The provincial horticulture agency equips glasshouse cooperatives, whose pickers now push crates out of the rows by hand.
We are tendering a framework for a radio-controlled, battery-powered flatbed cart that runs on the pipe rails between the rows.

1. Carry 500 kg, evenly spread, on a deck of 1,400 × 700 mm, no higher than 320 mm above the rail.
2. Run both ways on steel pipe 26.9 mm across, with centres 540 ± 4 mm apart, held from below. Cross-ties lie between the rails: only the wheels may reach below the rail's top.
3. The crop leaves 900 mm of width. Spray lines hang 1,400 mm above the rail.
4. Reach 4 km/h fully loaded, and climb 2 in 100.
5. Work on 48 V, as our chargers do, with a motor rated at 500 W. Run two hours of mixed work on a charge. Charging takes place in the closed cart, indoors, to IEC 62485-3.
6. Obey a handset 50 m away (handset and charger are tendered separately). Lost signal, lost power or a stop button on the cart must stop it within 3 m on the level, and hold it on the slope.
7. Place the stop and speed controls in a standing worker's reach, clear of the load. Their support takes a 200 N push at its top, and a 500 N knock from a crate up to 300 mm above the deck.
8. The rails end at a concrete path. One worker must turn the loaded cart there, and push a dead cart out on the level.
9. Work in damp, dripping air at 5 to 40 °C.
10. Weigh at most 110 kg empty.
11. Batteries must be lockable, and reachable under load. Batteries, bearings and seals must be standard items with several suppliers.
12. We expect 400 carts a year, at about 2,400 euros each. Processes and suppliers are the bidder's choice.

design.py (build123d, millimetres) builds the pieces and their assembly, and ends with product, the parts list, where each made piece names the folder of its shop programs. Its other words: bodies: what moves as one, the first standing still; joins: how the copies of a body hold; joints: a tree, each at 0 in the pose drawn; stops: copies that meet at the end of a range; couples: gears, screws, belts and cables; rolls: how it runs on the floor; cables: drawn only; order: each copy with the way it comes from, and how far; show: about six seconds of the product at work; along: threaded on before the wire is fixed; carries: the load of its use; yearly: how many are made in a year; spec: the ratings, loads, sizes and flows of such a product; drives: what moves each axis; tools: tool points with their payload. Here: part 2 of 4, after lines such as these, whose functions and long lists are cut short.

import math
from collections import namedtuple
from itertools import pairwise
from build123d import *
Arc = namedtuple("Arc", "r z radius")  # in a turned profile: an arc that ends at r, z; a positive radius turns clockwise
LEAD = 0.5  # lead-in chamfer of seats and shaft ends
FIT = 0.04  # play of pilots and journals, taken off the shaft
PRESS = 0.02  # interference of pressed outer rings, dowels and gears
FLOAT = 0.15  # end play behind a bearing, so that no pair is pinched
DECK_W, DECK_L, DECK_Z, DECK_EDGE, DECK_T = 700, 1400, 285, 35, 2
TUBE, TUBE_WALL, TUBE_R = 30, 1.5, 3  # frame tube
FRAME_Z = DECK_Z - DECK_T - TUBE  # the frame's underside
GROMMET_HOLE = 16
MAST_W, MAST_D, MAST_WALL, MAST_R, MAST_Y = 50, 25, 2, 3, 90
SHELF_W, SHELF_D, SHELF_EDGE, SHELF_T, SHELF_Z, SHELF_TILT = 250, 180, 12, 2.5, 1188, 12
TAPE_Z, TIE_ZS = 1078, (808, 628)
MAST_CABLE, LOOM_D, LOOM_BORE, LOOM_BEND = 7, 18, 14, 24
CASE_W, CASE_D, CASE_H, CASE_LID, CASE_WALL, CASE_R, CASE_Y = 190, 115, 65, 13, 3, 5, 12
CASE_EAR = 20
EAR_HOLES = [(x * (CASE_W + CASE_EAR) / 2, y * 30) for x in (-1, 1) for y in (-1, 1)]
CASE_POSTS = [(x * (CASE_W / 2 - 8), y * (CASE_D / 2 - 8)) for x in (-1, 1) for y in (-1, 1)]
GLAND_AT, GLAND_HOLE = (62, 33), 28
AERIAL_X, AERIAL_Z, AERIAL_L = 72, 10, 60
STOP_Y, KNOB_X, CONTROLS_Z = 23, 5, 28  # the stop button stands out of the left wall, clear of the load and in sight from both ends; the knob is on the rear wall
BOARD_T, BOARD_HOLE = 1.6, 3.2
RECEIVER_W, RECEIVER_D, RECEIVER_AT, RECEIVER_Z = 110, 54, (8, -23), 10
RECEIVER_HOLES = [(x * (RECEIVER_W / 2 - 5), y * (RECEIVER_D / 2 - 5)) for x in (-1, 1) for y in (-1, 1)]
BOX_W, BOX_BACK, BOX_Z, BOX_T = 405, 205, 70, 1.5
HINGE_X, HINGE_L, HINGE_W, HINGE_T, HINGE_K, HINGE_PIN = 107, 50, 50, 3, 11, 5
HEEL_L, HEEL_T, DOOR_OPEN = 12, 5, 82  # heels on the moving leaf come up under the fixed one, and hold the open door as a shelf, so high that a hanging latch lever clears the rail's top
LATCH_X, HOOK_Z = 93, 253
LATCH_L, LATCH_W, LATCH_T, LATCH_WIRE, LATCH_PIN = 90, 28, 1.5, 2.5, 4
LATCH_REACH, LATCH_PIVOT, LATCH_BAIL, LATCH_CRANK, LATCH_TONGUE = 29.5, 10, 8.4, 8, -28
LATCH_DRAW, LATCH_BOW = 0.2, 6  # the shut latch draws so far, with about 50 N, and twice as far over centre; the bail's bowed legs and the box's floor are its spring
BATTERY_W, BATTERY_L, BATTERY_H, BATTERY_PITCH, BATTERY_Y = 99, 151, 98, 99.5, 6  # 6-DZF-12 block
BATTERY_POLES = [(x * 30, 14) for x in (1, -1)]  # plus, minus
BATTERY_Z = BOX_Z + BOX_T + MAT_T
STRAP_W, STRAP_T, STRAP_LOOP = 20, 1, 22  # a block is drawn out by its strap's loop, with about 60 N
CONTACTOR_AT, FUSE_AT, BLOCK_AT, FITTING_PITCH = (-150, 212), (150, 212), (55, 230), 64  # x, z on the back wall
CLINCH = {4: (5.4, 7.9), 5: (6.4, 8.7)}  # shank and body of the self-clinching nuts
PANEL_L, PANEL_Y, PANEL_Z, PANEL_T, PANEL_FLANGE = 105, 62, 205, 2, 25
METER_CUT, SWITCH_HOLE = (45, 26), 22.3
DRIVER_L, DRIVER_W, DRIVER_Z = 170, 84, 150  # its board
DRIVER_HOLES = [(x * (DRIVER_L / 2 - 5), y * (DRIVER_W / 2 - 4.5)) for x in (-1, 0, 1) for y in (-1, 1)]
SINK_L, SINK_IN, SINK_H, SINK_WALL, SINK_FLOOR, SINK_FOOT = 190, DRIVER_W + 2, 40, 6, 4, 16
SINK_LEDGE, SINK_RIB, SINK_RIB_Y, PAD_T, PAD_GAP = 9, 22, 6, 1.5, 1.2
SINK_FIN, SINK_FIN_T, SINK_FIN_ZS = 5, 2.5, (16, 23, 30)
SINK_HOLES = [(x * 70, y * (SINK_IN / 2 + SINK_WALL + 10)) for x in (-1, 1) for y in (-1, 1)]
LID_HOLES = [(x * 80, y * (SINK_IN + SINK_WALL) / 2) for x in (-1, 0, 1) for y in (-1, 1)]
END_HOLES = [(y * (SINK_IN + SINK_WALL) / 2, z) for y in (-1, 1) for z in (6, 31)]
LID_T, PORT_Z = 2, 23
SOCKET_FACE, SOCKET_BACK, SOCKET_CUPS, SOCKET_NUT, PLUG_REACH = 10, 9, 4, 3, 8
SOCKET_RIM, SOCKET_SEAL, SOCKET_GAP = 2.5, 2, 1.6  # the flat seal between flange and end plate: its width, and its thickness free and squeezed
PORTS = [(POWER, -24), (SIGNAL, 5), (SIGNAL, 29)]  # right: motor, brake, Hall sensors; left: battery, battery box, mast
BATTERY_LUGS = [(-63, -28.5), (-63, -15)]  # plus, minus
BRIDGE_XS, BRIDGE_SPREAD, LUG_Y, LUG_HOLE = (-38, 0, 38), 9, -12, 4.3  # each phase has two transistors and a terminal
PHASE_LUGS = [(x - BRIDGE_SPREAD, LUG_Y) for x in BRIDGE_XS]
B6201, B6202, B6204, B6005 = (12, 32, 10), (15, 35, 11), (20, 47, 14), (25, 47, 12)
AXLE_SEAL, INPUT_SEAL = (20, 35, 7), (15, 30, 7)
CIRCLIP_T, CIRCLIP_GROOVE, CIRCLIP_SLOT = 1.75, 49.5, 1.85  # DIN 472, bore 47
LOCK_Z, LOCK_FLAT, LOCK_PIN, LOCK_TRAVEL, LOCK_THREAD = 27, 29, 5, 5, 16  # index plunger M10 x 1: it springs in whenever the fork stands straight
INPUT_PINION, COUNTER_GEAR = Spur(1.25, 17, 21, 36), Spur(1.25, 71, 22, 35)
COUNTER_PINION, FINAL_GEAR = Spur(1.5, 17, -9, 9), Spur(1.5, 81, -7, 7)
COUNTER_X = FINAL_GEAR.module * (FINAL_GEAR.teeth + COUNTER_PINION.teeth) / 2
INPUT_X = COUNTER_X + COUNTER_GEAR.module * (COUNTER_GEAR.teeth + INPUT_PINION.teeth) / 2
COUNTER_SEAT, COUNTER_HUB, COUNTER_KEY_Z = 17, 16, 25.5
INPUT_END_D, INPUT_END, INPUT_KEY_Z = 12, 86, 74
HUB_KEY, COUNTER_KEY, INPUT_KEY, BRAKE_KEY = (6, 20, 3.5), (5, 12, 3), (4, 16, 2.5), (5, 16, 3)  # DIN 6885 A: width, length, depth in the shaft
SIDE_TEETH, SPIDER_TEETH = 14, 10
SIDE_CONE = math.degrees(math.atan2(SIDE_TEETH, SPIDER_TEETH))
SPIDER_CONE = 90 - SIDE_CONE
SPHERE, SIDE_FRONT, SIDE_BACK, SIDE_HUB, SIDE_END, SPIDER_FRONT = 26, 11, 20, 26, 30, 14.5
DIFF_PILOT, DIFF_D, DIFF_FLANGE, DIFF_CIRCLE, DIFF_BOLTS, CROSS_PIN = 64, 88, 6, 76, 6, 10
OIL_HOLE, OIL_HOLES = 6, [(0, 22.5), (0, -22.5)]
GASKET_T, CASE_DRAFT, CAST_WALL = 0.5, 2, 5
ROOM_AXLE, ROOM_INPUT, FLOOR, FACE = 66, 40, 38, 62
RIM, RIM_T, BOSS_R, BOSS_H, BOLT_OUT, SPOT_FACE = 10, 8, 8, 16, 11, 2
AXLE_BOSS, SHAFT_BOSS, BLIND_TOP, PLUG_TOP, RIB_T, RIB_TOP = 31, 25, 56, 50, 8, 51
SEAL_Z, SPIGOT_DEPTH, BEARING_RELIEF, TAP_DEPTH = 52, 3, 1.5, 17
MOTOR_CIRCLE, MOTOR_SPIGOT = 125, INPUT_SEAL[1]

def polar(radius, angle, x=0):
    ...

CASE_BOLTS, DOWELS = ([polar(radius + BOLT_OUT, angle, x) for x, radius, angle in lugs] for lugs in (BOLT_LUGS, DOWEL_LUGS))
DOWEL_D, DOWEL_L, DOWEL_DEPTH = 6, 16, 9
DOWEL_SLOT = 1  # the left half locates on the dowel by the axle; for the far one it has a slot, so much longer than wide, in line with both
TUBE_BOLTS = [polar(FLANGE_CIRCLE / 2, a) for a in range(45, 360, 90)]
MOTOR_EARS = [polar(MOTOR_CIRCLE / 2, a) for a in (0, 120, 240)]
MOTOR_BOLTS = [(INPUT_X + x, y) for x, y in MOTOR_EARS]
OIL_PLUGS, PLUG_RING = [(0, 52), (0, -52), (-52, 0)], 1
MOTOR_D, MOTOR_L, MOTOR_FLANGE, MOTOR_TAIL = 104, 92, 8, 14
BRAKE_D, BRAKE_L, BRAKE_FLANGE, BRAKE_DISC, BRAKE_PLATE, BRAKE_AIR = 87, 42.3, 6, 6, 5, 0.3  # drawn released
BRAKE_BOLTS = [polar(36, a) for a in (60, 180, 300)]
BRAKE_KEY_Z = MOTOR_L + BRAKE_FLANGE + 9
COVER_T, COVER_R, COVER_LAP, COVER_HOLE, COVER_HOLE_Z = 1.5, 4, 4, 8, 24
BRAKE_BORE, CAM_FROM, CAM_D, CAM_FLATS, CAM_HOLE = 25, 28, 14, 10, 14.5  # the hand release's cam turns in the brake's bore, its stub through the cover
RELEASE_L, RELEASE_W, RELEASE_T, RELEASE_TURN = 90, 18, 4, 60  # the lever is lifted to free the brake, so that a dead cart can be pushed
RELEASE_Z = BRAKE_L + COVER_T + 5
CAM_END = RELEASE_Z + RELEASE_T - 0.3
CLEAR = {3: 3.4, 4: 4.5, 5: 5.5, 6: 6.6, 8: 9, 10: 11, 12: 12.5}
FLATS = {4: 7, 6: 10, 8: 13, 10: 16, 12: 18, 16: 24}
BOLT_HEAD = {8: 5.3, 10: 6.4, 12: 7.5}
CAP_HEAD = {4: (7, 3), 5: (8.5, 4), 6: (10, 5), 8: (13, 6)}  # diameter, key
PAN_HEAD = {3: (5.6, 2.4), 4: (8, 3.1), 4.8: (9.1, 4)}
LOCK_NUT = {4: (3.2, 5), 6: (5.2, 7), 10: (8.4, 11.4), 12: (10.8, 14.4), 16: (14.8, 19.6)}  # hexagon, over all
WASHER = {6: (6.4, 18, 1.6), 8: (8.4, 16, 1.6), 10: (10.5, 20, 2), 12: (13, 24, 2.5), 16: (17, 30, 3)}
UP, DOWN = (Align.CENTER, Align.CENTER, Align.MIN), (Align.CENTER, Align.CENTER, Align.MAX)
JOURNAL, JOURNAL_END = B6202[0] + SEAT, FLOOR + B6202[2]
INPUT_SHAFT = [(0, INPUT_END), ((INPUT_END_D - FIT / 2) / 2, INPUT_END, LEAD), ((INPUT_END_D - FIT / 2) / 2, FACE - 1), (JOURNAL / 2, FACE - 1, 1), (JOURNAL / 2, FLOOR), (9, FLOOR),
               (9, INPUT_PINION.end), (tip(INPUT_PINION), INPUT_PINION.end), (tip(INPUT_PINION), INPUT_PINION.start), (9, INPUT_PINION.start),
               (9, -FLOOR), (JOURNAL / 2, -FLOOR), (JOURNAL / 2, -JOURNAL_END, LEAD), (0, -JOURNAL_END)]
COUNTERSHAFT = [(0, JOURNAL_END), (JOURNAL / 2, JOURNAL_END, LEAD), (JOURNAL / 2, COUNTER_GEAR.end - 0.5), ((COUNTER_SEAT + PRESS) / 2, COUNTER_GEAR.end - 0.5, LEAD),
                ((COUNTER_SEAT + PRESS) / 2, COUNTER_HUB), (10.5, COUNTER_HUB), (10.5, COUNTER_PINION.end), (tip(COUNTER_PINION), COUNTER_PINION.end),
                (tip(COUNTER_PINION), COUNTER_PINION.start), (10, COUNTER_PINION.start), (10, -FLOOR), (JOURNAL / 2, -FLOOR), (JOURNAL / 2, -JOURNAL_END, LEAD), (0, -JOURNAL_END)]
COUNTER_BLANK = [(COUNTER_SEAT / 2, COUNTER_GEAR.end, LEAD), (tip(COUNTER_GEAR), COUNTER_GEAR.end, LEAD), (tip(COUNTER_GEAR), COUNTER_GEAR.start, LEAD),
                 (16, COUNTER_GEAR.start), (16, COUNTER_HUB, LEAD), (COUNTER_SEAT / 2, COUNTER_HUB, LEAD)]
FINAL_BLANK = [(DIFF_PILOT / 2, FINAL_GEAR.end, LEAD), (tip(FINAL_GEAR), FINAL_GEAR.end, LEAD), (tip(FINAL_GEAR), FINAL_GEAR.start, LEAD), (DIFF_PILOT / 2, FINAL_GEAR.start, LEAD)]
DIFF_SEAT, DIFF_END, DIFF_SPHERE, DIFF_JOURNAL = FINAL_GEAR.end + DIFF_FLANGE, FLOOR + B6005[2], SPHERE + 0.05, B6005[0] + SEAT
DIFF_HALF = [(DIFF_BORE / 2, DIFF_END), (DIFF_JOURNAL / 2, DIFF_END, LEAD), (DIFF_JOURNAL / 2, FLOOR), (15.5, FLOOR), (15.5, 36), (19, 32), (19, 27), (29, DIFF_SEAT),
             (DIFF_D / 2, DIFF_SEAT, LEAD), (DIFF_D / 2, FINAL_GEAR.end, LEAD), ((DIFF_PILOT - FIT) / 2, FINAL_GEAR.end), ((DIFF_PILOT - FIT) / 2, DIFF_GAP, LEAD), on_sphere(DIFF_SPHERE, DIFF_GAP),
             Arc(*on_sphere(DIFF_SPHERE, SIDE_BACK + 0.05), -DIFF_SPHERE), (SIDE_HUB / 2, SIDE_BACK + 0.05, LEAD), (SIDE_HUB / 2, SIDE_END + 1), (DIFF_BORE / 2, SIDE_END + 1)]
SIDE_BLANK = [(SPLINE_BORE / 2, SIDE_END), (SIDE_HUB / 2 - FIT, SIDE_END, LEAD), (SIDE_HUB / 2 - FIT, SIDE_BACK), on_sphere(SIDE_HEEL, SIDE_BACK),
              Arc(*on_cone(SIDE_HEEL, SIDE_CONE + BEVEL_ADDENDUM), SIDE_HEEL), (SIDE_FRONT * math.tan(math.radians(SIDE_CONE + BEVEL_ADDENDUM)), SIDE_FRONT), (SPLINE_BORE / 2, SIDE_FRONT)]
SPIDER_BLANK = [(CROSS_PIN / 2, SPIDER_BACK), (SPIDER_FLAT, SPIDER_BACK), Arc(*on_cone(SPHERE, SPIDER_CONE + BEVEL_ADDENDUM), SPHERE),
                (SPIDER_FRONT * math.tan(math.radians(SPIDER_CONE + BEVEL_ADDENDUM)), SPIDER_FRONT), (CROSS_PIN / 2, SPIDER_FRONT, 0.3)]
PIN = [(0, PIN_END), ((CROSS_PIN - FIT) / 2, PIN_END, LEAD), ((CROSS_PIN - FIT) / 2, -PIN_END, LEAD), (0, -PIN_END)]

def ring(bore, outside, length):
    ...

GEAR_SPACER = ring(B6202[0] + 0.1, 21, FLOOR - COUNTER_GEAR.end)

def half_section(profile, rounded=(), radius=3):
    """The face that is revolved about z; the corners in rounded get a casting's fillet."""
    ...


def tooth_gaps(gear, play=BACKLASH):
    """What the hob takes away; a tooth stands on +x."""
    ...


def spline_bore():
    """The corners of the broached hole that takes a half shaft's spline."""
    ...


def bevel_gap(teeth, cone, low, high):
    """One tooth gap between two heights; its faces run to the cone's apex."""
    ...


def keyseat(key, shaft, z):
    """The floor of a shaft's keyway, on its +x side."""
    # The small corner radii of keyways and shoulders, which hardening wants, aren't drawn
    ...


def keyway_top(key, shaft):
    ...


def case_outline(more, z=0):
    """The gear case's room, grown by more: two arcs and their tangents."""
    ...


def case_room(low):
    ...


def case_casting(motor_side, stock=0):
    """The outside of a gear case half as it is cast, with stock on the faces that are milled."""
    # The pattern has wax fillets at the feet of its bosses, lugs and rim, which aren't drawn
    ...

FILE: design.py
def case_bores(motor_side):
    """x, diameter, from and to of each step of the three bores."""
    deep, shallow = DIFF_END + FLOAT, JOURNAL_END + FLOAT  # the outer rings slide in, up to these shoulders
    bores = [(0, B6005[1], FLOOR, deep), (0, AXLE_SEAL[1], deep, FACE)] + [(x, B6202[1], FLOOR, shallow) for x in (COUNTER_X, INPUT_X)]
    bores += [(x, INPUT_SEAL[1], shallow, shallow + BEARING_RELIEF) for x in ((COUNTER_X,) if motor_side else (COUNTER_X, INPUT_X))]
    return bores + [(INPUT_X, INPUT_SEAL[1], shallow, FACE)] * motor_side


def case_half(motor_side):
    with BuildPart() as half:
        add(case_casting(motor_side))
        add(case_room(0), mode=Mode.SUBTRACT)
        for x, d, start, end in case_bores(motor_side):
            with Locations((x, 0, start)):
                Cylinder(d / 2, end - start, align=UP, mode=Mode.SUBTRACT)
            if start == FLOOR or end == FACE:  # lead-in at the mouth
                with Locations(Location((x, 0, start)) if start == FLOOR else Location((x, 0, end), (180, 0, 0))):
                    Cone(d / 2 + LEAD, d / 2, LEAD, align=UP, mode=Mode.SUBTRACT)
        with Locations(*[(x, y, FACE) for x, y in TUBE_BOLTS]):
            Hole(8 / 2, TAP_DEPTH)  # M8
        with BuildSketch(Plane.XY.offset(GASKET_T / 2)):
            with Locations(*DOWELS):
                Circle((DOWEL_D + (-PRESS if motor_side else PRESS)) / 2)
            if not motor_side:
                with Locations(DOWELS[1]):
                    SlotCenterToCenter(DOWEL_SLOT, DOWEL_D + PRESS)
        extrude(amount=DOWEL_DEPTH, mode=Mode.SUBTRACT)
        with Locations(*[(x, y, BOSS_H) for x, y in CASE_BOLTS]):
            if motor_side:
                Hole(6 / 2, BOSS_H)  # M6
            else:
                CounterBoreHole(CLEAR[6] / 2, 11 / 2, SPOT_FACE, BOSS_H)
        if motor_side:
            with Locations(*[(x, y, FACE) for x, y in MOTOR_BOLTS]):
                Hole(6 / 2, TAP_DEPTH)  # M6
        else:
            with Locations(*[(x, y, PLUG_TOP + SPOT_FACE) for x, y in OIL_PLUGS]):
                CounterBoreHole(10 / 2, 15 / 2, SPOT_FACE, PLUG_TOP + SPOT_FACE - FLOOR + 2)  # M10 x 1
    return half.part


def make_right_gear_case():
    return case_half(True)


def make_left_gear_case():
    return case_half(False)


def make_case_gasket():
    with BuildPart() as gasket:
        with BuildSketch():
            add(case_outline(RIM))
            with Locations(*CASE_BOLTS, *DOWELS):
                Circle(BOSS_R)
            add(case_outline(0.5), mode=Mode.SUBTRACT)
            with Locations(*CASE_BOLTS, *DOWELS):
                Circle(CLEAR[6] / 2, mode=Mode.SUBTRACT)
        extrude(amount=GASKET_T)
    return gasket.part


def make_input_shaft():
    with BuildPart() as shaft:
        revolve(half_section(INPUT_SHAFT), Axis.Z)
        extrude(tooth_gaps(INPUT_PINION), INPUT_PINION.end - INPUT_PINION.start, mode=Mode.SUBTRACT)
        extrude(keyseat(INPUT_KEY, INPUT_END_D, INPUT_KEY_Z), INPUT_KEY[0], mode=Mode.SUBTRACT)
    return shaft.part


def make_countershaft():
    with BuildPart() as shaft:
        revolve(half_section(COUNTERSHAFT), Axis.Z)
        extrude(tooth_gaps(COUNTER_PINION), COUNTER_PINION.end - COUNTER_PINION.start, mode=Mode.SUBTRACT)
        extrude(keyseat(COUNTER_KEY, COUNTER_SEAT, COUNTER_KEY_Z), COUNTER_KEY[0], mode=Mode.SUBTRACT)
    return shaft.part


def make_counter_gear():
    with BuildPart() as gear:
        revolve(half_section(COUNTER_BLANK), Axis.Z)
        extrude(tooth_gaps(COUNTER_GEAR), COUNTER_GEAR.end - COUNTER_GEAR.start, mode=Mode.SUBTRACT)
        with Locations((0, 0, COUNTER_HUB)):
            Box(keyway_top(COUNTER_KEY, COUNTER_SEAT), COUNTER_KEY[0], COUNTER_GEAR.end - COUNTER_HUB, align=(Align.MIN, Align.CENTER, Align.MIN), mode=Mode.SUBTRACT)
    return gear.part


def make_gear_spacer():
    with BuildPart() as spacer:
        revolve(half_section(GEAR_SPACER), Axis.Z)
    return spacer.part


def make_final_gear():
    with BuildPart() as gear:
        revolve(half_section(FINAL_BLANK), Axis.Z)
        extrude(tooth_gaps(FINAL_GEAR), FINAL_GEAR.end - FINAL_GEAR.start, mode=Mode.SUBTRACT)
        with PolarLocations(DIFF_CIRCLE / 2, DIFF_BOLTS, 30):
            Hole(CLEAR[6] / 2)
    return gear.part


def make_differential_half():
    with BuildPart() as half:
        revolve(half_section(DIFF_HALF), Axis.Z)
        Cylinder(CROSS_PIN / 2, DIFF_D, rotation=(0, 90, 0), mode=Mode.SUBTRACT)  # half a seat for each end of the cross pin
        with Locations((0, 0, DIFF_SEAT)):
            with PolarLocations(DIFF_CIRCLE / 2, DIFF_BOLTS, 30):
                Hole(CLEAR[6] / 2, DIFF_FLANGE)
        with Locations(*OIL_HOLES):
            Hole(OIL_HOLE / 2)  # oil for the bevel gears
    return half.part


def make_cross_pin():
    with BuildPart() as pin:
        revolve(half_section(PIN), Axis.Z)
    return pin.part


def make_side_gear():
    with BuildPart() as gear:
        revolve(half_section(SIDE_BLANK), Axis.Z)
        with PolarLocations(0, SIDE_TEETH):
            add(bevel_gap(SIDE_TEETH, SIDE_CONE, SIDE_FRONT - 1, SIDE_BACK - 1), mode=Mode.SUBTRACT)
        with BuildSketch(Plane.XY.offset(SIDE_FRONT)):
            Polygon(*spline_bore(), align=None)
        extrude(amount=SIDE_END - SIDE_FRONT, mode=Mode.SUBTRACT)
    return gear.part


def make_spider_pinion():
    with BuildPart() as pinion:
        revolve(half_section(SPIDER_BLANK), Axis.Z)
        with PolarLocations(0, SPIDER_TEETH):
            add(bevel_gap(SPIDER_TEETH, SPIDER_CONE, SPIDER_FRONT - 1, SPHERE - 1), mode=Mode.SUBTRACT)
    return pinion.part


def make_brake_cover():
    """A spun cup; the inside of its end lies on z = 0 and it opens to +z."""
    with BuildPart() as cover:
        inside, rim = MOTOR_D / 2 - COVER_T, BRAKE_L + COVER_LAP
        revolve(half_section([(0, 0), (inside - COVER_R, 0), Arc(inside, COVER_R, -COVER_R), (inside, rim), (MOTOR_D / 2, rim), (MOTOR_D / 2, COVER_R),
                              Arc(inside - COVER_R, -COVER_T, COVER_R + COVER_T), (0, -COVER_T)]), Axis.Z)
        with Locations(*BRAKE_BOLTS):
            Hole(CLEAR[4] / 2, 2 * COVER_T)
        Hole(CAM_HOLE / 2, 2 * COVER_T)
        with Locations(Location((0, MOTOR_D / 2, COVER_HOLE_Z), (-90, 0, 0))):
            Hole(COVER_HOLE / 2, 3 * COVER_T)  # the brake's lead
    return cover.part


def cam_flats(play=0):
    """The section of the cam's stub where the lever sits."""
    with BuildSketch() as stub:
        Circle((CAM_D + play) / 2)
        Rectangle(2 * CAM_D, CAM_FLATS + play, mode=Mode.INTERSECT)
    return stub.sketch


def make_release_lever():
    with BuildPart() as lever:
        with BuildSketch() as outline:
            Circle(CAM_D)
            with Locations((RELEASE_L / 2, 0)):
                SlotOverall(RELEASE_L, RELEASE_W)
            fillet(outline.vertices().filter_by_position(Axis.X, 1, CAM_D), RELEASE_W)
            add(cam_flats(0.2), mode=Mode.SUBTRACT)
        extrude(amount=RELEASE_T)
    return lever.part


# ---------------------------------------------------------------- electronics


def sink_outline():
    """The controller case's extruded section: a U with feet and fins, two ledges for the board and a rib under its transistors."""
    inner, outer, seat = SINK_IN / 2, SINK_IN / 2 + SINK_WALL, 2 * SINK_FLOOR
    fins = [p for z in SINK_FIN_ZS for p in ((outer, z), (outer + SINK_FIN, z), (outer + SINK_FIN, z + SINK_FIN_T), (outer, z + SINK_FIN_T))]
    side = [(outer + SINK_FOOT, 0), (outer + SINK_FOOT, SINK_FLOOR), (outer, SINK_FLOOR), *fins, (outer, SINK_H), (inner, SINK_H), (inner, seat),
            (inner - SINK_LEDGE, seat), (inner - SINK_LEDGE, SINK_FLOOR)]
    rib = [(SINK_RIB_Y + SINK_RIB / 2, SINK_FLOOR), (SINK_RIB_Y + SINK_RIB / 2, seat - PAD_GAP), (SINK_RIB_Y - SINK_RIB / 2, seat - PAD_GAP), (SINK_RIB_Y - SINK_RIB / 2, SINK_FLOOR)]
    return side + rib + [(-y, z) for y, z in side[::-1]]


def make_controller_case():
    with BuildPart() as case:
        with BuildSketch(Plane.YZ):
            Polygon(*sink_outline(), align=None)
        extrude(amount=SINK_L / 2, both=True)
        with Locations(*SINK_HOLES):
            Hole(CLEAR[5] / 2, SINK_FLOOR)
        with Locations(*DRIVER_HOLES):
            Hole(3 / 2, 2 * SINK_FLOOR)  # M3
        with Locations(*[(x, y, SINK_H) for x, y in LID_HOLES]):
            Hole(3 / 2, 10)  # M3
        with Locations(*[Location((end * SINK_L / 2, y, z), (0, end * 90, 0)) for end in (-1, 1) for y, z in END_HOLES]):
            Hole(3 / 2, 10)  # M3
    return case.part


def make_controller_lid():
    """It comes off without disturbing a cable."""
    with BuildPart() as lid:
        with BuildSketch():
            Rectangle(SINK_L + 2 * LID_T, SINK_IN + 2 * SINK_WALL)
            with Locations(*LID_HOLES):
                Circle(CLEAR[3] / 2, mode=Mode.SUBTRACT)
        extrude(amount=LID_T)
    return lid.part


def make_end_plate():
    """Closes either end of the controller's case; y runs up from the case's underside."""
    with BuildPart() as plate:
        with BuildSketch():
            with Locations((0, SINK_H)):
                Rectangle(SINK_IN + 2 * SINK_WALL, SINK_H - 0.5, align=(Align.CENTER, Align.MAX))
            with Locations(*END_HOLES):
                Circle(CLEAR[3] / 2, mode=Mode.SUBTRACT)
            for kind, y in PORTS:
                with Locations((y, PORT_Z)):
                    Circle(kind.thread / 2 + 0.1, mode=Mode.SUBTRACT)
        extrude(amount=LID_T)
    return plate.part


def make_thermal_pad():
    with BuildPart() as pad:
        with BuildSketch():
            RectangleRounded(110, SINK_RIB, 2)
        extrude(amount=PAD_T)
    return pad.part


def bare_board(width, depth, holes, terminals=()):
    with BuildPart() as board:
        with BuildSketch():
            Rectangle(width, depth)
            for places, d in ((holes, BOARD_HOLE), (terminals, LUG_HOLE)):
                for spot in places:
                    with Locations(spot):
                        Circle(d / 2, mode=Mode.SUBTRACT)
        extrude(amount=BOARD_T)
    return board.part


def make_controller_board():
    return bare_board(DRIVER_L, DRIVER_W, DRIVER_HOLES, PHASE_LUGS + BATTERY_LUGS)


def make_receiver_board():
    return bare_board(RECEIVER_W, RECEIVER_D, RECEIVER_HOLES)


# ---------------------------------------------------------------- bought: fasteners, bearings, seals


def hexagon(flats, height, z=0):
    with BuildPart() as prism:
        with BuildSketch(Plane.XY.offset(z)):
            RegularPolygon(flats / 2, 6, major_radius=False)
        extrude(amount=height)
        corner, ease = 0.58 * flats, 0.05 * flats
        revolve(half_section([(0, z), (flats / 2, z), (corner, z + ease), (corner, z + height - ease), (flats / 2, z + height), (0, z + height)]), Axis.Z, mode=Mode.INTERSECT)
    return prism.part


def shank(d, length):
    return half_section([(0, 0), (d / 2, 0), (d / 2, -length, 0.1 * d), (0, -length)])


def make_hex_bolt(d, length):
    with BuildPart() as bolt:
        add(hexagon(FLATS[d], BOLT_HEAD[d]))
        revolve(shank(d, length), Axis.Z)
    return bolt.part


def make_cap_screw(d, length):
    head, key = CAP_HEAD[d]
    with BuildPart() as screw:
        revolve(half_section([(0, d), (head / 2, d, 0.08 * d), (head / 2, 0), (0, 0)]), Axis.Z)
        revolve(shank(d, length), Axis.Z)
        with BuildSketch(Plane.XY.offset(d)):
            RegularPolygon(key / 2, 6, major_radius=False)
        extrude(amount=-0.55 * d, mode=Mode.SUBTRACT)
    return screw.part


def make_pan_screw(d, length):
    head, height = PAN_HEAD[d]
    with BuildPart() as screw:
        Cylinder(head / 2, height, align=UP)
        fillet(screw.edges().group_by(Axis.Z)[-1], height / 2)
        revolve(shank(d, length), Axis.Z)
        with Locations((0, 0, height)):
            for turn in (0, 90):
                Box(head / 2, d / 5, height, rotation=(0, 0, turn), mode=Mode.SUBTRACT)
    return screw.part


def make_lock_nut(d):
    low, high = LOCK_NUT[d]
    with BuildPart() as nut:
        add(hexagon(FLATS[d], low))
        with Locations((0, 0, low)):
            Cone(0.47 * FLATS[d], 0.4 * FLATS[d], high - low, align=UP)
        Hole(d / 2)
    return nut.part


def make_washer(d):
    bore, outside, thickness = WASHER[d]
    with BuildPart() as washer:
        Cylinder(outside / 2, thickness, align=UP)
        Hole(bore / 2)
    return washer.part


def make_clinch_nut(d):
    with BuildPart() as nut:
        Cylinder(CLINCH[d][1] / 2, 2, align=UP)
        Cylinder(CLINCH[d][0] / 2, 0.9, align=DOWN)
        Hole(d / 2)
    return nut.part


def make_panel_nut(d, flats, height):
    with BuildPart() as nut:
        add(hexagon(flats, height))
        Hole(d / 2)
    return nut.part


def make_dowel():
    with BuildPart() as dowel:
        Cylinder(DOWEL_D / 2, DOWEL_L, align=UP)
        chamfer(dowel.edges().filter_by(GeomType.CIRCLE), 0.6)
    return dowel.part


def make_key(size):
    with BuildPart() as key:
        with BuildSketch():
            SlotOverall(size[1], size[0])
        extrude(amount=size[0])
        chamfer(key.edges().group_by(Axis.Z)[0] + key.edges().group_by(Axis.Z)[-1], 0.25)
    return key.part


def race(bearing):
    return bearing[0] + 0.32 * (bearing[1] - bearing[0])


def make_inner_ring(bearing):
    with BuildPart() as inner:
        revolve(half_section([(bearing[0] / 2, 0, 0.3), (race(bearing) / 2, 0), (race(bearing) / 2, bearing[2]), (bearing[0] / 2, bearing[2], 0.3)]), Axis.Z)
    return inner.part


def make_outer_ring(bearing):
    with BuildPart() as outer:
        revolve(half_section(ring(race(bearing) + 0.5, bearing[1], bearing[2])), Axis.Z)
    return outer.part


def make_shaft_seal(size):
    """The air side lies on z = 0."""
    r, room, w = size[0] / 2, (size[1] - size[0]) / 2, size[2]
    cage = [(0.93, 0), (1, 0.1), (1, 0.9), (0.93, 1), (0.76, 1), (0.72, 0.95), (0.72, 0.28)]
    lip = [(0.3, 0.28), (0.25, 0.42), (0.3, 0.56), (0.3, 0.76), (0.36, 0.8), (0.36, 0.88), (0.3, 0.95), (0.23, 0.95), (0, 0.72), (0.2, 0.28), (0.22, 0)]
    with BuildPart() as seal:
        revolve(half_section([(r + a * room, b * w) for a, b in cage] + [(r + a * w, b * w) for a, b in lip]), Axis.Z)
    return seal.part


def make_circlip():
    outer = CIRCLIP_GROOVE / 2
    with BuildPart() as clip:
        with BuildSketch():
            Circle(outer)
            with Locations((0, -0.9)):
                Circle(outer - 3.5, mode=Mode.SUBTRACT)
            with Locations((-6.2, -20), (6.2, -20)):
                Circle(2.8)
                Circle(1.25, mode=Mode.SUBTRACT)  # for the pliers
            Rectangle(7.3, 2 * outer, align=(Align.CENTER, Align.MAX), mode=Mode.SUBTRACT)
        extrude(amount=CIRCLIP_T)
    return clip.part


def make_oil_plug():
    with BuildPart() as plug:
        revolve(half_section([(0, 3), (7, 3, 0.5), (7, 0), (4.2, 0), (4.2, -1.5), (5, -1.5), (5, -8, 0.7), (0, -8)]), Axis.Z)
        with BuildSketch(Plane.XY.offset(3)):
            RegularPolygon(2.5, 6, major_radius=False)
        extrude(amount=-5, mode=Mode.SUBTRACT)
    return plug.part


def make_breather():
    with BuildPart() as breather:
        revolve(half_section([(0, 13), (5.5, 13, 1), (5.5, 8), (4, 8), (4, 0), (4.2, 0), (4.2, -1.5), (5, -1.5), (5, -8, 0.7), (1.5, -8), (1.5, 7.5), (0, 7.5)]), Axis.Z)
        add(hexagon(12, 5))
        with Locations((0, 0, 6.5)):
            Cylinder(1, 8, rotation=(0, 90, 0), mode=Mode.SUBTRACT)  # the vent, under its cap
        Cylinder(1.5, 7, align=UP, mode=Mode.SUBTRACT)
    return breather.part


def make_sealing_ring():
    with BuildPart() as sealing_ring:
        Cylinder(7, PLUG_RING, align=UP)
        Hole(10.2 / 2)
    return sealing_ring.part


def make_grommet(panel, hole=GROMMET_HOLE, bore=12):
    """The panel lies between z = 0 and z = -panel."""
    with BuildPart() as grommet:
        neck, way, back = hole / 2, bore / 2, -panel - 2
        revolve(half_section([(way, 2, 0.4), (neck + 2.5, 2, 0.8), (neck + 2.5, 0), (neck, 0), (neck, -panel), (neck + 1.2, -panel), (neck + 1.2, back, 1.2), (way, back, 0.4)]), Axis.Z)
    return grommet.part


def make_panel_socket(kind):
    """Its flange and sealing ring bear on the plate's inside at z = 0."""
    r, mate, floor = kind.thread / 2, kind.mate / 2, SOCKET_FACE - PLUG_REACH - 1
    with BuildPart() as socket:
        revolve(half_section([(0, floor), (mate, floor), (mate, SOCKET_FACE, 0.4), (r, SOCKET_FACE, 0.7), (r, -SOCKET_GAP), (r - 1, -SOCKET_GAP), (r - 1, -SOCKET_BACK, 0.5),
                              (0, -SOCKET_BACK)]), Axis.Z)
        with Locations(Rot(0, 0, 30)):
            add(hexagon(kind.thread + 2 * SOCKET_RIM, SOCKET_NUT, -SOCKET_GAP - SOCKET_NUT))
        with Locations((0, 0, -SOCKET_BACK)):
            Cylinder(mate - 2, SOCKET_CUPS, align=DOWN)  # the contacts' solder cups, under their sleeve
    return socket.part


def make_socket_seal(kind):
    with BuildPart() as seal:
        with Locations((0, 0, -SOCKET_GAP / 2)):
            Cylinder(kind.thread / 2 + SOCKET_RIM, SOCKET_SEAL)
            Hole(kind.thread / 2)
    return seal.part


def make_cable_plug(kind):
    """Its ring bears on the socket's face at z = 0."""
    # Contacts and coding key aren't drawn, and the ring is one with the body
    grip, mate, ring_l = kind.grip / 2, kind.mate / 2, kind.length / 3
    with BuildPart() as plug:
        revolve(half_section([(0, kind.length), (grip - 2.5, kind.length, 0.5), (grip - 0.5, 2 * ring_l), (grip - 0.5, ring_l), (grip, ring_l, 0.3), (grip, 0, 0.5),
                              (mate, 0), (mate, -PLUG_REACH, 0.5), (0, -PLUG_REACH)]), Axis.Z)
    return plug.part


def make_plunger_body():
    with BuildPart() as body:
        revolve(shank(10, LOCK_THREAD), Axis.Z)
        add(hexagon(12, 6))
        Hole(LOCK_PIN / 2 + 0.03)
    return body.part


def make_plunger_pin():
    with BuildPart() as pin:
        end = -LOCK_THREAD - LOCK_TRAVEL
        revolve(half_section([(0, 25), (10.5, 25, 3), (10.5, 18), (6.5, 13), (6.5, 6.3), (LOCK_PIN / 2, 6.3), (LOCK_PIN / 2, end, 0.4), (0, end)]), Axis.Z)
    return pin.part


# ---------------------------------------------------------------- bought: motor and brake

STATOR_D, STATOR_BORE, STATOR_FROM, STATOR_TO, MOTOR_SLOTS = 94, 56, 26, 66, 12
MOTOR_JOURNAL = 22

def make_motor_case():
    r, rebate, journal = MOTOR_D / 2, MOTOR_D / 2 - COVER_T - 0.2, MOTOR_JOURNAL / 2 + 0.03
    spigot, shield = (MOTOR_SPIGOT - FIT) / 2, MOTOR_L - COVER_LAP - 0.5
    with BuildPart() as case:
        revolve(half_section([(journal, 0.5 - SPIGOT_DEPTH), (spigot, 0.5 - SPIGOT_DEPTH, LEAD), (spigot, 0), (r, 0), (r, 14), (r - 1, 14), (r - 1, 78), (r, 78), (r, shield), (rebate, shield),
                              (rebate, MOTOR_L), (journal, MOTOR_L), (journal, 80), (STATOR_D / 2, 80), (STATOR_D / 2, 12), (journal, 12)]), Axis.Z)
        with BuildSketch():
            with PolarLocations(MOTOR_CIRCLE / 2 - 6, len(MOTOR_EARS)):
                SlotOverall(28, 16)
            with Locations(*MOTOR_EARS):
                Circle(CLEAR[6] / 2, mode=Mode.SUBTRACT)
        extrude(amount=MOTOR_FLANGE)
        with Locations(*[(x, y, MOTOR_L) for x, y in BRAKE_BOLTS]):
            Hole(4 / 2, 10)  # M4
        with Locations(Location((0, -r + 3, 24), (90, 0, 0))):
            Box(32, 16, 10, align=UP)  # the leads' outlet
            with Locations((-6, 0, 10)):
                Hole(5, 14)
            with Locations((8, 0, 10)):
                Hole(3, 14)
    return case.part


def make_motor_stator():
    with BuildPart() as stator:
        with BuildSketch(Plane.XY.offset(STATOR_FROM)):
            Circle(STATOR_D / 2)
            Circle(STATOR_BORE / 2, mode=Mode.SUBTRACT)
            with PolarLocations(STATOR_BORE / 2, MOTOR_SLOTS):
                Rectangle(6, 2.5, mode=Mode.SUBTRACT)
        extrude(amount=STATOR_TO - STATOR_FROM)
    return stator.part


def make_motor_windings():
    with BuildPart() as windings:
        for z, way in ((STATOR_FROM, DOWN), (STATOR_TO, UP)):
            with Locations((0, 0, z)):
                Cylinder(STATOR_D / 2 - 4, 9, align=way)
                Cylinder(STATOR_BORE / 2 + 3, 9, align=way, mode=Mode.SUBTRACT)
        with PolarLocations(STATOR_D / 2 - 10, MOTOR_SLOTS):
            with Locations((0, 0, STATOR_FROM - 9), (0, 0, STATOR_TO + 9)):
                Box(16, 1.5, 12, mode=Mode.SUBTRACT)
    return windings.part


def make_motor_hall_board():
    with BuildPart() as board:
        with Locations((0, 0, STATOR_TO + 9)):
            Cylinder(STATOR_D / 2 - 8, BOARD_T, align=UP)
            Cylinder(STATOR_BORE / 2 - 6, BOARD_T, align=UP, mode=Mode.SUBTRACT)
            with PolarLocations(STATOR_BORE / 2 - 3, 3, angular_range=90):
                Box(3, 4, 7, align=DOWN)  # the three Hall sensors
    return board.part


def make_motor_rotor():
    magnets, journal = STATOR_BORE / 2 - 0.6, MOTOR_JOURNAL / 2
    with BuildPart() as rotor:
        revolve(half_section([(0, MOTOR_L + 26), (MOTOR_TAIL / 2, MOTOR_L + 26, LEAD), (MOTOR_TAIL / 2, MOTOR_L - 1), (journal, MOTOR_L - 1), (journal, 79.9), (journal + 3, 79.9),
                              (journal + 3, STATOR_TO), (magnets, STATOR_TO), (magnets, STATOR_FROM), (journal + 3, STATOR_FROM), (journal + 3, 12.1), (journal, 12.1), (journal, 0),
                              (INPUT_END_D / 2, 0, LEAD), (INPUT_END_D / 2, INPUT_END - FACE + 2), (0, INPUT_END - FACE + 2)]), Axis.Z)
        Box(keyway_top(INPUT_KEY, INPUT_END_D), INPUT_KEY[0], INPUT_END - FACE, align=(Align.MIN, Align.CENTER, Align.MIN), mode=Mode.SUBTRACT)
        extrude(keyseat(BRAKE_KEY, MOTOR_TAIL, BRAKE_KEY_Z), BRAKE_KEY[0], mode=Mode.SUBTRACT)
        with Locations((0, 0, STATOR_FROM)):
            with PolarLocations(magnets, 8):
                Box(6, 1, STATOR_TO - STATOR_FROM, align=UP, mode=Mode.SUBTRACT)  # between the magnets
    return rotor.part


def make_brake_body():
    coil = BRAKE_FLANGE + BRAKE_DISC + BRAKE_PLATE
    with BuildPart() as body:
        Cylinder(BRAKE_D / 2, BRAKE_FLANGE, align=UP)
        with Locations((0, 0, coil)):
            Cylinder(BRAKE_D / 2, BRAKE_L - coil, align=UP)
        chamfer(body.edges().group_by(Axis.Z)[-1], 1)
        with Locations(*BRAKE_BOLTS):
            Cylinder(4, coil, align=UP)
            Hole(4.3 / 2)
        Hole(BRAKE_BORE / 2)
    return body.part


def make_brake_cam():
    """Turned by its lever, it draws the plate back against the springs, stays there in a detent, and opens a switch in the coil's lead."""
    journal = BRAKE_BORE / 2 - 0.05
    with BuildPart() as cam:
        revolve(half_section([(0, RELEASE_Z), (CAM_D / 2, RELEASE_Z), (CAM_D / 2, BRAKE_L - 0.2), (journal, BRAKE_L - 0.2, LEAD), (journal, CAM_FROM, LEAD), (0, CAM_FROM)]), Axis.Z)
        with BuildSketch(Plane.XY.offset(RELEASE_Z)):
            add(cam_flats())
        extrude(amount=CAM_END - RELEASE_Z)
        with Locations((0, 0, CAM_END)):
            Hole(6 / 2, 14)  # M6
    return cam.part


def make_brake_plate():
    with BuildPart() as plate:
        with BuildSketch(Plane.XY.offset(BRAKE_FLANGE + BRAKE_DISC)):
            Circle(BRAKE_D / 2 - 0.5)
            Circle(BRAKE_BORE / 2, mode=Mode.SUBTRACT)
            with Locations(*BRAKE_BOLTS):
                Circle(4.2, mode=Mode.SUBTRACT)
        extrude(amount=BRAKE_PLATE)
    return plate.part


def make_brake_rotor():
    with BuildPart() as rotor:
        with Locations((0, 0, BRAKE_FLANGE)):
            with Locations((0, 0, BRAKE_AIR / 2)):
                Cylinder(31, BRAKE_DISC - BRAKE_AIR, align=UP)
            Cylinder(12, 18, align=UP)
            Box(keyway_top(BRAKE_KEY, MOTOR_TAIL), BRAKE_KEY[0], 18, align=(Align.MIN, Align.CENTER, Align.MIN), mode=Mode.SUBTRACT)
        Hole(MOTOR_TAIL / 2)
    return rotor.part


# ---------------------------------------------------------------- bought: door fittings


def hinge_leaf(knuckles):
    """Its back lies on z = 0, the pin runs along y over x = 0 and the leaf reaches to +x."""
    pitch = HINGE_L / 5
    with BuildPart() as leaf:
        with Locations((HINGE_K / 2 + 0.2, 0)):
            Box(HINGE_W / 2 - HINGE_K / 2 - 0.2, HINGE_L, HINGE_T, align=(Align.MIN, Align.CENTER, Align.MIN))
        for k in knuckles:
            with Locations((0, k * pitch)):
                Box(HINGE_K / 2 + 0.2, pitch - 0.1, HINGE_T, align=(Align.MIN, Align.CENTER, Align.MIN))
            with Locations((0, k * pitch, HINGE_K / 2)):
                Cylinder(HINGE_K / 2, pitch - 0.1, rotation=(90, 0, 0))
    return leaf.part


def make_hinge_fixed_leaf():
    with BuildPart() as leaf:
        add(hinge_leaf((-2, 0, 2)))
        with Locations((0, 0, HINGE_K / 2)):
            Cylinder(HINGE_PIN / 2, HINGE_L, rotation=(90, 0, 0))
    return leaf.part


def make_hinge_moving_leaf():
    with BuildPart() as leaf:
        add(hinge_leaf((-1, 1)))
        with BuildSketch(Plane.XZ.offset(HINGE_L / 5), Plane.XZ.offset(-HINGE_L / 5)):
            with Locations(Location((0, HINGE_K / 2), 90 - DOOR_OPEN) * Pos(0, HINGE_T - HINGE_K / 2)):
                Rectangle(HEEL_L, HEEL_T, align=(Align.MAX, Align.MIN))
        extrude(amount=HINGE_L / 10 - 0.05, both=True)
        with Locations((0, 0, HINGE_K / 2)):
            Cylinder(HINGE_PIN / 2 + 0.03, HINGE_L, rotation=(90, 0, 0), mode=Mode.SUBTRACT)
    return leaf.part


LEVER_W, LEVER_TOP = LATCH_W - 2 * LATCH_WIRE - 2, LATCH_PIVOT + 8
LATCH_TAIL = LATCH_REACH + LATCH_WIRE - LATCH_L


def make_latch_base():
    """Its back lies on z = 0, the lever's pivot runs along y over x = 0, and the catch lies toward +x."""
    wide, ear = LEVER_W - 2 * LATCH_T - 0.3, 6
    with BuildPart() as base:
        with BuildSketch(Plane.XZ):
            with Locations((0, LATCH_PIVOT)):
                Circle(ear)
            Rectangle(2 * ear, LATCH_PIVOT, align=(Align.CENTER, Align.MIN))
        extrude(amount=wide / 2, both=True)
        Box(3 * ear, wide - 2 * LATCH_T, 4 * LATCH_PIVOT, mode=Mode.SUBTRACT)
        with Locations((ear, 0)):
            Box(ear - LATCH_TAIL - 6, wide, LATCH_T, align=(Align.MAX, Align.CENTER, Align.MIN))
        with Locations((0, 0, LATCH_PIVOT)):
            Cylinder(LATCH_PIN / 2, LEVER_W + 1.4, rotation=(90, 0, 0))  # the rivet
        with BuildSketch(Plane.XZ):  # the padlock's tongue stands through the lever
            with Locations((LATCH_TONGUE, LEVER_TOP + 3)):
                Rectangle(9, LEVER_TOP + 3, align=(Align.CENTER, Align.MAX))
                Circle(4.5)
                Circle(2.5, mode=Mode.SUBTRACT)
        extrude(amount=LATCH_T / 2, both=True)
    return base.part


def make_latch_lever():
    with BuildPart() as lever:
        with BuildSketch(Plane.XZ):
            with Locations((0, LATCH_PIVOT)):
                Circle(LEVER_TOP - LATCH_PIVOT)
            with Locations((-LATCH_CRANK, LATCH_BAIL)):
                Circle(LATCH_WIRE / 2 + LATCH_T)
            Polygon((-LATCH_CRANK, LATCH_BAIL - 3), (0, LATCH_BAIL - 3), (0, LEVER_TOP), (0.7 * LATCH_TAIL, LEVER_TOP), (0.7 * LATCH_TAIL, LEVER_TOP - 2 * LATCH_T), align=None)
        extrude(amount=LEVER_W / 2, both=True)
        with Locations((0, 0, LEVER_TOP - LATCH_T)):
            Box(2 * LATCH_L, LEVER_W - 2 * LATCH_T, LEVER_TOP, align=DOWN, mode=Mode.SUBTRACT)
        with Locations((LATCH_L / 2 - 2, 0, LEVER_TOP)):
            Box(LATCH_L, LEVER_W - 2 * LATCH_T, 4 * LATCH_T, mode=Mode.SUBTRACT)
        with BuildSketch(Plane.XY.offset(LEVER_TOP)):  # the finger tab
            with Locations((0.75 * LATCH_TAIL, 0)):
                SlotOverall(-0.5 * LATCH_TAIL, LEVER_W - 1)
        extrude(amount=-LATCH_T)
        with Locations((LATCH_TONGUE - 0.5, 0, LEVER_TOP)):
            Box(14, LATCH_T + 1, 4 * LATCH_T, mode=Mode.SUBTRACT)
        for x, z, d in ((0, LATCH_PIVOT, LATCH_PIN), (-LATCH_CRANK, LATCH_BAIL, LATCH_WIRE)):
            with Locations((x, 0, z)):
                Cylinder(d / 2 + 0.05, 2 * LEVER_W, rotation=(90, 0, 0), mode=Mode.SUBTRACT)
    return lever.part


def make_latch_bail():
    side, back, front, inner = (LATCH_W - LATCH_WIRE) / 2, -LATCH_CRANK, LATCH_REACH + LATCH_WIRE / 2, LEVER_W / 2 - LATCH_T
    leg = [(back, inner, 0), (back, side, 0), ((back + front) / 2, side, LATCH_BOW), (front, side, 0)]
    with BuildPart() as bail:
        with BuildLine() as path:
            FilletPolyline(*[(x, -y, LATCH_BAIL + z) for x, y, z in leg], *[(x, y, LATCH_BAIL + z) for x, y, z in leg[::-1]], radius=0.7 * LATCH_WIRE)
        with BuildSketch(Plane((back, -inner, LATCH_BAIL), z_dir=(0, 1, 0))):
            Circle(LATCH_WIRE / 2)
        sweep(path=path.line)
    return bail.part


def make_latch_catch():
    """Its back lies on z = 0; the bail bears on its hook at x = 0."""
    curl = LATCH_BAIL + 1
    with BuildPart() as catch:
        with BuildSketch():
            with Locations((14, 0)):
                RectangleRounded(28, LATCH_W - 4, 2)
        extrude(amount=LATCH_T)
        with BuildSketch(Plane.XZ):
            with Locations((LATCH_WIRE / 2, curl)):
                Circle(LATCH_WIRE / 2 + LATCH_T)
                Circle(LATCH_WIRE / 2, mode=Mode.SUBTRACT)
            Polygon((0, 0), (LATCH_L, 0), (LATCH_L, 2 * curl), (LATCH_WIRE / 2, 2 * curl), (LATCH_WIRE / 2, curl), (0, curl), align=None, mode=Mode.SUBTRACT)
            Rectangle(LATCH_T, curl, align=(Align.MAX, Align.MIN))
        extrude(amount=7, both=True)
    return catch.part


# ---------------------------------------------------------------- bought: electrical parts


def make_battery():
    """Its front bottom edge lies on the x axis."""
    with BuildPart() as battery:
        with BuildSketch():
            RectangleRounded(BATTERY_W, BATTERY_L, 3, align=(Align.CENTER, Align.MIN))
        extrude(amount=BATTERY_H)
        with Locations(*[(x, y, BATTERY_H) for x, y in BATTERY_POLES]):
            Box(22, 20, 8, mode=Mode.SUBTRACT)
            Cylinder(5, 8)  # screw terminals
        with Locations((0, 60, BATTERY_H)):
            Box(BATTERY_W - 16, 50, 1, mode=Mode.SUBTRACT)  # valve cover
    return battery.part


def make_battery_strap():
    """Runs round a block from front to back, with a finger loop on top."""
    with BuildPart() as strap:
        with BuildSketch(Plane.YZ):
            for more, mode in ((STRAP_T, Mode.ADD), (0, Mode.SUBTRACT)):
                with Locations((BATTERY_L / 2, BATTERY_H / 2)):
                    Rectangle(BATTERY_L + 2 * more, BATTERY_H + 2 * more, mode=mode)
                with Locations((STRAP_LOOP / 2, BATTERY_H + 1.5 * STRAP_T + STRAP_LOOP / 2)):
                    Circle(STRAP_LOOP / 2 + more, mode=mode)
        extrude(amount=STRAP_W / 2, both=True)
    return strap.part


def fitting_foot(width):
    with BuildSketch() as foot:
        RectangleRounded(FITTING_PITCH + 12, width, 4)
        with GridLocations(FITTING_PITCH, 0, 2, 1):
            Circle(CLEAR[4] / 2, mode=Mode.SUBTRACT)
    return foot.sketch


def make_contactor():
    with BuildPart() as contactor:
        extrude(fitting_foot(40), 3)
        Cylinder(20, 34, align=UP)
        with Locations((0, 0, 34)):
            Box(44, 36, 16, align=UP)
        with Locations((0, 0, 50)):
            with GridLocations(26, 0, 2, 1):
                Cylinder(4, 10, align=UP)  # main terminals
            with GridLocations(0, 24, 1, 2):
                Box(6.3, 0.8, 8, align=UP)  # coil tabs
    return contactor.part


def make_fuse_holder():
    with BuildPart() as holder:
        extrude(fitting_foot(26), 3)
        Box(48, 24, 18, align=UP)
        with Locations((0, 0, 18)):
            Box(14, 12, 5, align=UP)  # the fuse
            with GridLocations(30, 0, 2, 1):
                Cylinder(4, 8, align=UP)
    return holder.part


def make_fuse_block():
    with BuildPart() as block:
        extrude(fitting_foot(26), 3)
        Box(48, 24, 18, align=UP)
        with Locations((0, 0, 18)):
            with GridLocations(0, 12, 1, 2):
                Box(19, 5, 10, align=UP)  # the two blade fuses
                with Locations((-18, 0)):
                    Box(0.8, 6.3, 8, align=UP)  # their outlets
            with Locations((18, 0)):
                Cylinder(2.5, 8, align=UP)  # the common feed
    return block.part


def make_charging_socket():
    """The flange bears on the wall's outside at z = 0."""
    with BuildPart() as socket:
        revolve(half_section([(0, 2), (5.8, 2), (5.8, -4), (6.8, -4), (6.8, 3), (10.5, 3, 0.5), (10.5, 0), (8, 0), (8, -12, 0.5), (0, -12)]), Axis.Z)
        with PolarLocations(3.8, 3):
            with Locations((0, 0, -16)):
                Cylinder(1, 4, align=UP)  # solder cups
            with Locations((0, 0, 2)):
                Hole(1.1, 8)  # the live contacts lie sunk in the insulator
    return socket.part


def make_socket_cap():
    """It is stretched over the charging socket's flange."""
    with BuildPart() as cap:
        revolve(half_section([(0, 5), (12, 5, 1), (12, 0.2), (10.3, 0.2, 0.3), (10.3, 3), (0, 3)]), Axis.Z)
        with BuildSketch(Plane.XY.offset(3)):
            with Locations((0, -14)):
                SlotOverall(16, 10, rotation=90)  # the pull tab
        extrude(amount=2)
    return cap.part


def make_voltmeter():
    with BuildPart() as meter:
        Box(48, 29, 2.5, align=UP)
        chamfer(meter.edges().group_by(Axis.Z)[-1], 1)
        Box(METER_CUT[0] - 0.2, METER_CUT[1] - 0.2, 20, align=DOWN)
        with Locations((0, 0, 2.5)):
            Box(38, 19, 1, align=DOWN, mode=Mode.SUBTRACT)
        with BuildSketch(Plane.XZ):  # two sprung barbs hold it in the panel
            with Locations((METER_CUT[0] / 2 - 0.1, -PANEL_T - 0.05)):
                Polygon((0, 0), (0, -6), (0.6, 0), align=None)
            mirror(about=Plane.YZ)
        extrude(amount=4, both=True)
    return meter.part


def make_voltmeter_window():
    with BuildPart() as window:
        with Locations((0, 0, 1.5)):
            Box(38, 19, 0.8, align=UP)
    return window.part


KEY_BEZEL, KEY_HOLE_Z, KEY_HOLE_Y, RING_R = 5, 36, -6, 9


def make_key_switch_body():
    with BuildPart() as body:
        revolve(half_section([(0, -6), (8.05, -6), (8.05, KEY_BEZEL), (13, KEY_BEZEL), (17, 2), (17, 0), (11, 0), (11, -22), (10, -22), (10, -36), (0, -36)]), Axis.Z)
        with Locations((-5, 0, -36), (5, 0, -36)):
            Box(0.8, 6.3, 7, align=DOWN)
    return body.part


def make_key_switch_barrel():
    with BuildPart() as barrel:
        with Locations((0, 0, -6)):
            Cylinder(8, 6 + KEY_BEZEL, align=UP)
        with Locations((0, 0, KEY_BEZEL)):
            Box(2, 8, 10, align=DOWN, mode=Mode.SUBTRACT)
    return barrel.part


def make_ignition_key():
    with BuildPart() as key:
        with Locations((0, 0, KEY_BEZEL - 10)):
            Box(2, 8, 22, align=UP)
        with BuildSketch(Plane.YZ) as bow:
            Polygon((-6, 13), (6, 13), (14, 24), (10, 44), (-10, 44), (-14, 24), align=None)
            fillet(bow.vertices(), 4)
            with Locations((KEY_HOLE_Y, KEY_HOLE_Z)):
                Circle(2.5, mode=Mode.SUBTRACT)
        extrude(amount=2.5, both=True)
    return key.part


def make_key_ring():
    with BuildPart() as key_ring:
        Torus(RING_R, 0.8)
    return key_ring.part


def make_key_fob():
    """It hangs by its hole, which lies on the x axis."""
    with BuildPart() as fob:
        with BuildSketch(Plane.YZ) as outline:
            Polygon((6, -5), (6, 5), (-22, 17), (-36, 8), (-36, -8), (-22, -13), align=None)
            fillet(outline.vertices(), 4)
            Circle(2.5, mode=Mode.SUBTRACT)
        extrude(amount=2.5, both=True)
    return fob.part


def on_wall(x, z, side):
    """A place on the receiver box's rear (1) or front (-1) wall, z outward."""
    return Location((x, side * CASE_D / 2, z), (-90 * side, 0, 0))


STOP_AT = Location((-CASE_W / 2, STOP_Y, CONTROLS_Z), (0, -90, 0))


def case_shell(height):
    with BuildPart() as shell:
        with BuildSketch():
            RectangleRounded(CASE_W, CASE_D, CASE_R)
        extrude(amount=height)
        with BuildSketch(Plane.XY.offset(CASE_WALL)):
            RectangleRounded(CASE_W - 2 * CASE_WALL, CASE_D - 2 * CASE_WALL, CASE_R - CASE_WALL)
            with Locations(*CASE_POSTS):
                RectangleRounded(12, 12, 4, mode=Mode.SUBTRACT)
        extrude(amount=height, mode=Mode.SUBTRACT)
    return shell.part


def make_receiver_box():
    top = CASE_H - CASE_LID
    with BuildPart() as box:
        add(case_shell(top))
        chamfer(box.faces().sort_by(Axis.Z)[-1].outer_wire().edges(), 0.5)
        with BuildSketch():
            RectangleRounded(CASE_W + 2 * CASE_EAR, CASE_D - 6 * CASE_R, CASE_R)
            with Locations(*EAR_HOLES):
                Circle(CLEAR[4] / 2, mode=Mode.SUBTRACT)
        extrude(amount=CASE_WALL)
        with Locations(*[(x, y, top) for x, y in CASE_POSTS]):
            Hole(4 / 2, 12)  # M4 inserts
        with Locations(*[(RECEIVER_AT[0] + x, RECEIVER_AT[1] + y, RECEIVER_Z) for x, y in RECEIVER_HOLES]):
            Cylinder(3.5, RECEIVER_Z - CASE_WALL, align=DOWN)
            Hole(3 / 2, RECEIVER_Z - 1.5)  # M3 inserts
        with Locations(GLAND_AT):
            Hole(16.2 / 2, CASE_WALL)
        for place, d in ((STOP_AT, SWITCH_HOLE), (on_wall(KNOB_X, CONTROLS_Z, 1), 7.3), (on_wall(AERIAL_X, AERIAL_Z, -1), 6.2)):
            with Locations(place):
                Hole(d / 2, CASE_WALL)
    return box.part


def make_receiver_lid():
    """Its top lies on z = 0 and it opens to +z."""
    with BuildPart() as lid:
        add(case_shell(CASE_LID))
        fillet(lid.edges().group_by(Axis.Z)[0], 1.5)
        chamfer(lid.faces().sort_by(Axis.Z)[-1].outer_wire().edges(), 0.5)
        with Locations(*[Location((x, y, 0), (180, 0, 0)) for x, y in CASE_POSTS]):
            CounterBoreHole(CLEAR[4] / 2, 4.3, 5, CASE_LID)
    return lid.part


def make_aerial():
    with BuildPart() as aerial:
        revolve(half_section([(0, AERIAL_L), (2, AERIAL_L, 0.8), (2, AERIAL_L - 8), (1.5, AERIAL_L - 9), (1.5, 8), (5.5, 3), (5.5, 0), (3, 0), (3, -8, 0.4), (0, -8)]), Axis.Z)
    return aerial.part


GLAND_NOSE = 16


def make_gland():
    """Its hexagon bears on z = 0; the loom is stretched over its nose."""
    nose = LOOM_BORE / 2 + 0.2
    with BuildPart() as gland:
        add(hexagon(22, 5))
        revolve(half_section([(0, GLAND_NOSE), (nose, GLAND_NOSE, 0.8), (nose, 0), (8, 0), (8, -9, 0.8), (0, -9)]), Axis.Z)
        Hole(MAST_CABLE / 2 + 1)
    return gland.part


STOP_NECK, STOP_DEPTH, STOP_TERMINALS = 14, 47, [(x * 5, y * 13) for x in (1, -1) for y in (1, -1)]


def make_stop_body():
    with BuildPart() as body:
        revolve(half_section([(0, 5), (9.2, 5), (9.2, 11), (14.75, 11, 1), (14.75, 0), (11, 0), (11, -STOP_NECK), (0, -STOP_NECK)]), Axis.Z)
    return body.part


def make_stop_contacts():
    """Two NC blocks, which clip on to the body after its nut."""
    with BuildPart() as contacts:
        with Locations((0, 0, -STOP_NECK)):
            Box(20, 38, STOP_DEPTH - STOP_NECK, align=DOWN)
        with Locations(*[(x, y, -STOP_DEPTH) for x, y in STOP_TERMINALS]):
            Cylinder(2.75, 2, mode=Mode.SUBTRACT)
    return contacts.part


def make_stop_head():
    with BuildPart() as head:
        revolve(half_section([(0, 39), (15, 39), (15, 20, 1), (9, 20), (9, 10), (0, 10)], [(15, 39)], 9), Axis.Z)
    return head.part


def make_speed_potentiometer():
    """Its plate bears on the wall's inside at z = 0."""
    with BuildPart() as pot:
        revolve(half_section([(0, -1.5), (3.05, -1.5), (3.05, 7), (3.5, 7), (3.5, 0), (8.25, 0), (8.25, -8.5, 0.8), (0, -8.5)]), Axis.Z)
        with Locations(*[(x, 10, -3) for x in (-5, 0, 5)]):
            Box(2.2, 12, 0.5)
    return pot.part


def make_speed_shaft():
    with BuildPart() as shaft:
        revolve(half_section([(0, 20), (3, 20, 0.5), (3, -1.5), (0, -1.5)]), Axis.Z)
        with Locations((0, 3, 20)):
            Box(6, 3, 10, align=DOWN, mode=Mode.SUBTRACT)
    return shaft.part


def make_speed_knob():
    with BuildPart() as knob:
        with BuildSketch():
            Circle(10)
            with PolarLocations(10.3, 12):
                Circle(1.2, mode=Mode.SUBTRACT)
        extrude(amount=16)
        with BuildSketch():
            Circle(3)
            with Locations((0, 3)):
                Rectangle(6, 3, mode=Mode.SUBTRACT)
        extrude(amount=10, mode=Mode.SUBTRACT)
    return knob.part


CLIP_BORE, CLIP_T, CLIP_REACH = 15, 1.4, 15.5


def make_cable_clip():
    """Its screw stands on the z axis, its foot on z = 0; the cables run along y."""
    with BuildPart() as clip:
        with BuildSketch(Plane.XZ):
            with Locations((-CLIP_REACH, 0)):
                Rectangle(CLIP_REACH + 6, 2 * CLIP_T, align=Align.MIN)
            with Locations((-CLIP_REACH, CLIP_BORE / 2 + CLIP_T)):
                Circle(CLIP_BORE / 2 + CLIP_T)
                Circle(CLIP_BORE / 2, mode=Mode.SUBTRACT)
        extrude(amount=6, both=True)
        Hole(5.3 / 2)
    return clip.part


def mast_band(cable, thickness):
    """The section of a band drawn round the mast and what runs down behind it."""
    corner, loop = MAST_W / 2 - MAST_R, (0, (MAST_D + cable) / 2)
    lean = math.degrees(math.atan2(loop[1] - MAST_D / 2 + MAST_R, corner) + math.asin((cable / 2 - MAST_R) / math.dist(loop, (corner, MAST_D / 2 - MAST_R))))
    with BuildSketch() as band:
        for more, mode in ((thickness, Mode.ADD), (0, Mode.SUBTRACT)):
            RectangleRounded(MAST_W + 2 * more, MAST_D + 2 * more, MAST_R + more, mode=mode)
            with Locations(loop):
                Circle(cable / 2 + more, mode=mode)
            low, high = Vector(corner, MAST_D / 2 - MAST_R) + Vector(polar(MAST_R + more, 90 - lean)), Vector(loop) + Vector(polar(cable / 2 + more, 90 - lean))
            Polygon((low.X, low.Y), (high.X, high.Y), (-high.X, high.Y), (-low.X, low.Y), (0, 0), align=None, mode=mode)
    return band.sketch


def make_cable_tie():
    with BuildPart() as tie:
        extrude(mast_band(MAST_CABLE + 0.5, 1.2), 2.4, both=True)
        with Locations((-MAST_W / 2 - 0.5, 0)):
            Box(5, 8, 7.5, align=(Align.MAX, Align.CENTER, Align.CENTER))
    return tie.part


def make_tape():
    with BuildPart() as tape:
        extrude(mast_band(LOOM_D, 0.5), 9, both=True)
    return tape.part


SHELF = Location((0, MAST_Y, SHELF_Z), (-SHELF_TILT, 0, 0))
CASE = SHELF * Pos(0, CASE_Y)
GLAND = CASE * Location((*GLAND_AT, 0), (180, 0, 0))
LOOM_Y = MAST_Y + (MAST_D + LOOM_D) / 2


def loom_path():
    """From the gland across to the back of the mast, and down under the tape."""
    start, bend = ((GLAND * Pos(0, 0, z)).position for z in (5, GLAND_NOSE + 14))
    return FilletPolyline(start, bend, (0, LOOM_Y, TAPE_Z + 26), (0, LOOM_Y, TAPE_Z - 14), radius=LOOM_BEND)


def make_loom():
    path = loom_path()
    with BuildPart() as loom:
        with BuildSketch(Plane(path @ 0, z_dir=path % 0)):
            Circle(LOOM_D / 2)
            Circle(LOOM_BORE / 2, mode=Mode.SUBTRACT)
        sweep(path=path)
    return loom.part


# ---------------------------------------------------------------- where things lie. Of a pair, -1 is the right one


def place(origin, x_dir, z_dir):
    return Plane(origin, x_dir=x_dir, z_dir=z_dir).location


def spots(frame, points, z=0):
    return [frame * Pos(x, y, z) for x, y in points]


def on_keyseat(key, shaft, z):
    return place((shaft / 2 - key[2], 0, z), (0, 0, 1), (1, 0, 0))


X, Y, Z = Vector(1, 0, 0), Vector(0, 1, 0), Vector(0, 0, 1)
SIDES, FLIP = (1, -1), Rot(180, 0, 0)
FRAME = Pos(0, DECK_L / 2, FRAME_Z + TUBE / 2)
LATCHES = [place((s * LATCH_X, 0, HOOK_Z - LATCH_REACH), Z, -Y) for s in SIDES]
HINGE_AT = (0, -HINGE_K / 2, BOX_Z - HINGE_K / 2)
BATTERIES = [Pos(k * BATTERY_PITCH, BATTERY_Y, BATTERY_Z) for k in (1.5, 0.5, -0.5, -1.5)]
BACK_IN = place((0, BOX_BACK - BOX_T, 0), X, -Y)  # x across, y up
CONTACTOR, FUSE, BLOCK = spots(BACK_IN, (CONTACTOR_AT, FUSE_AT, BLOCK_AT))
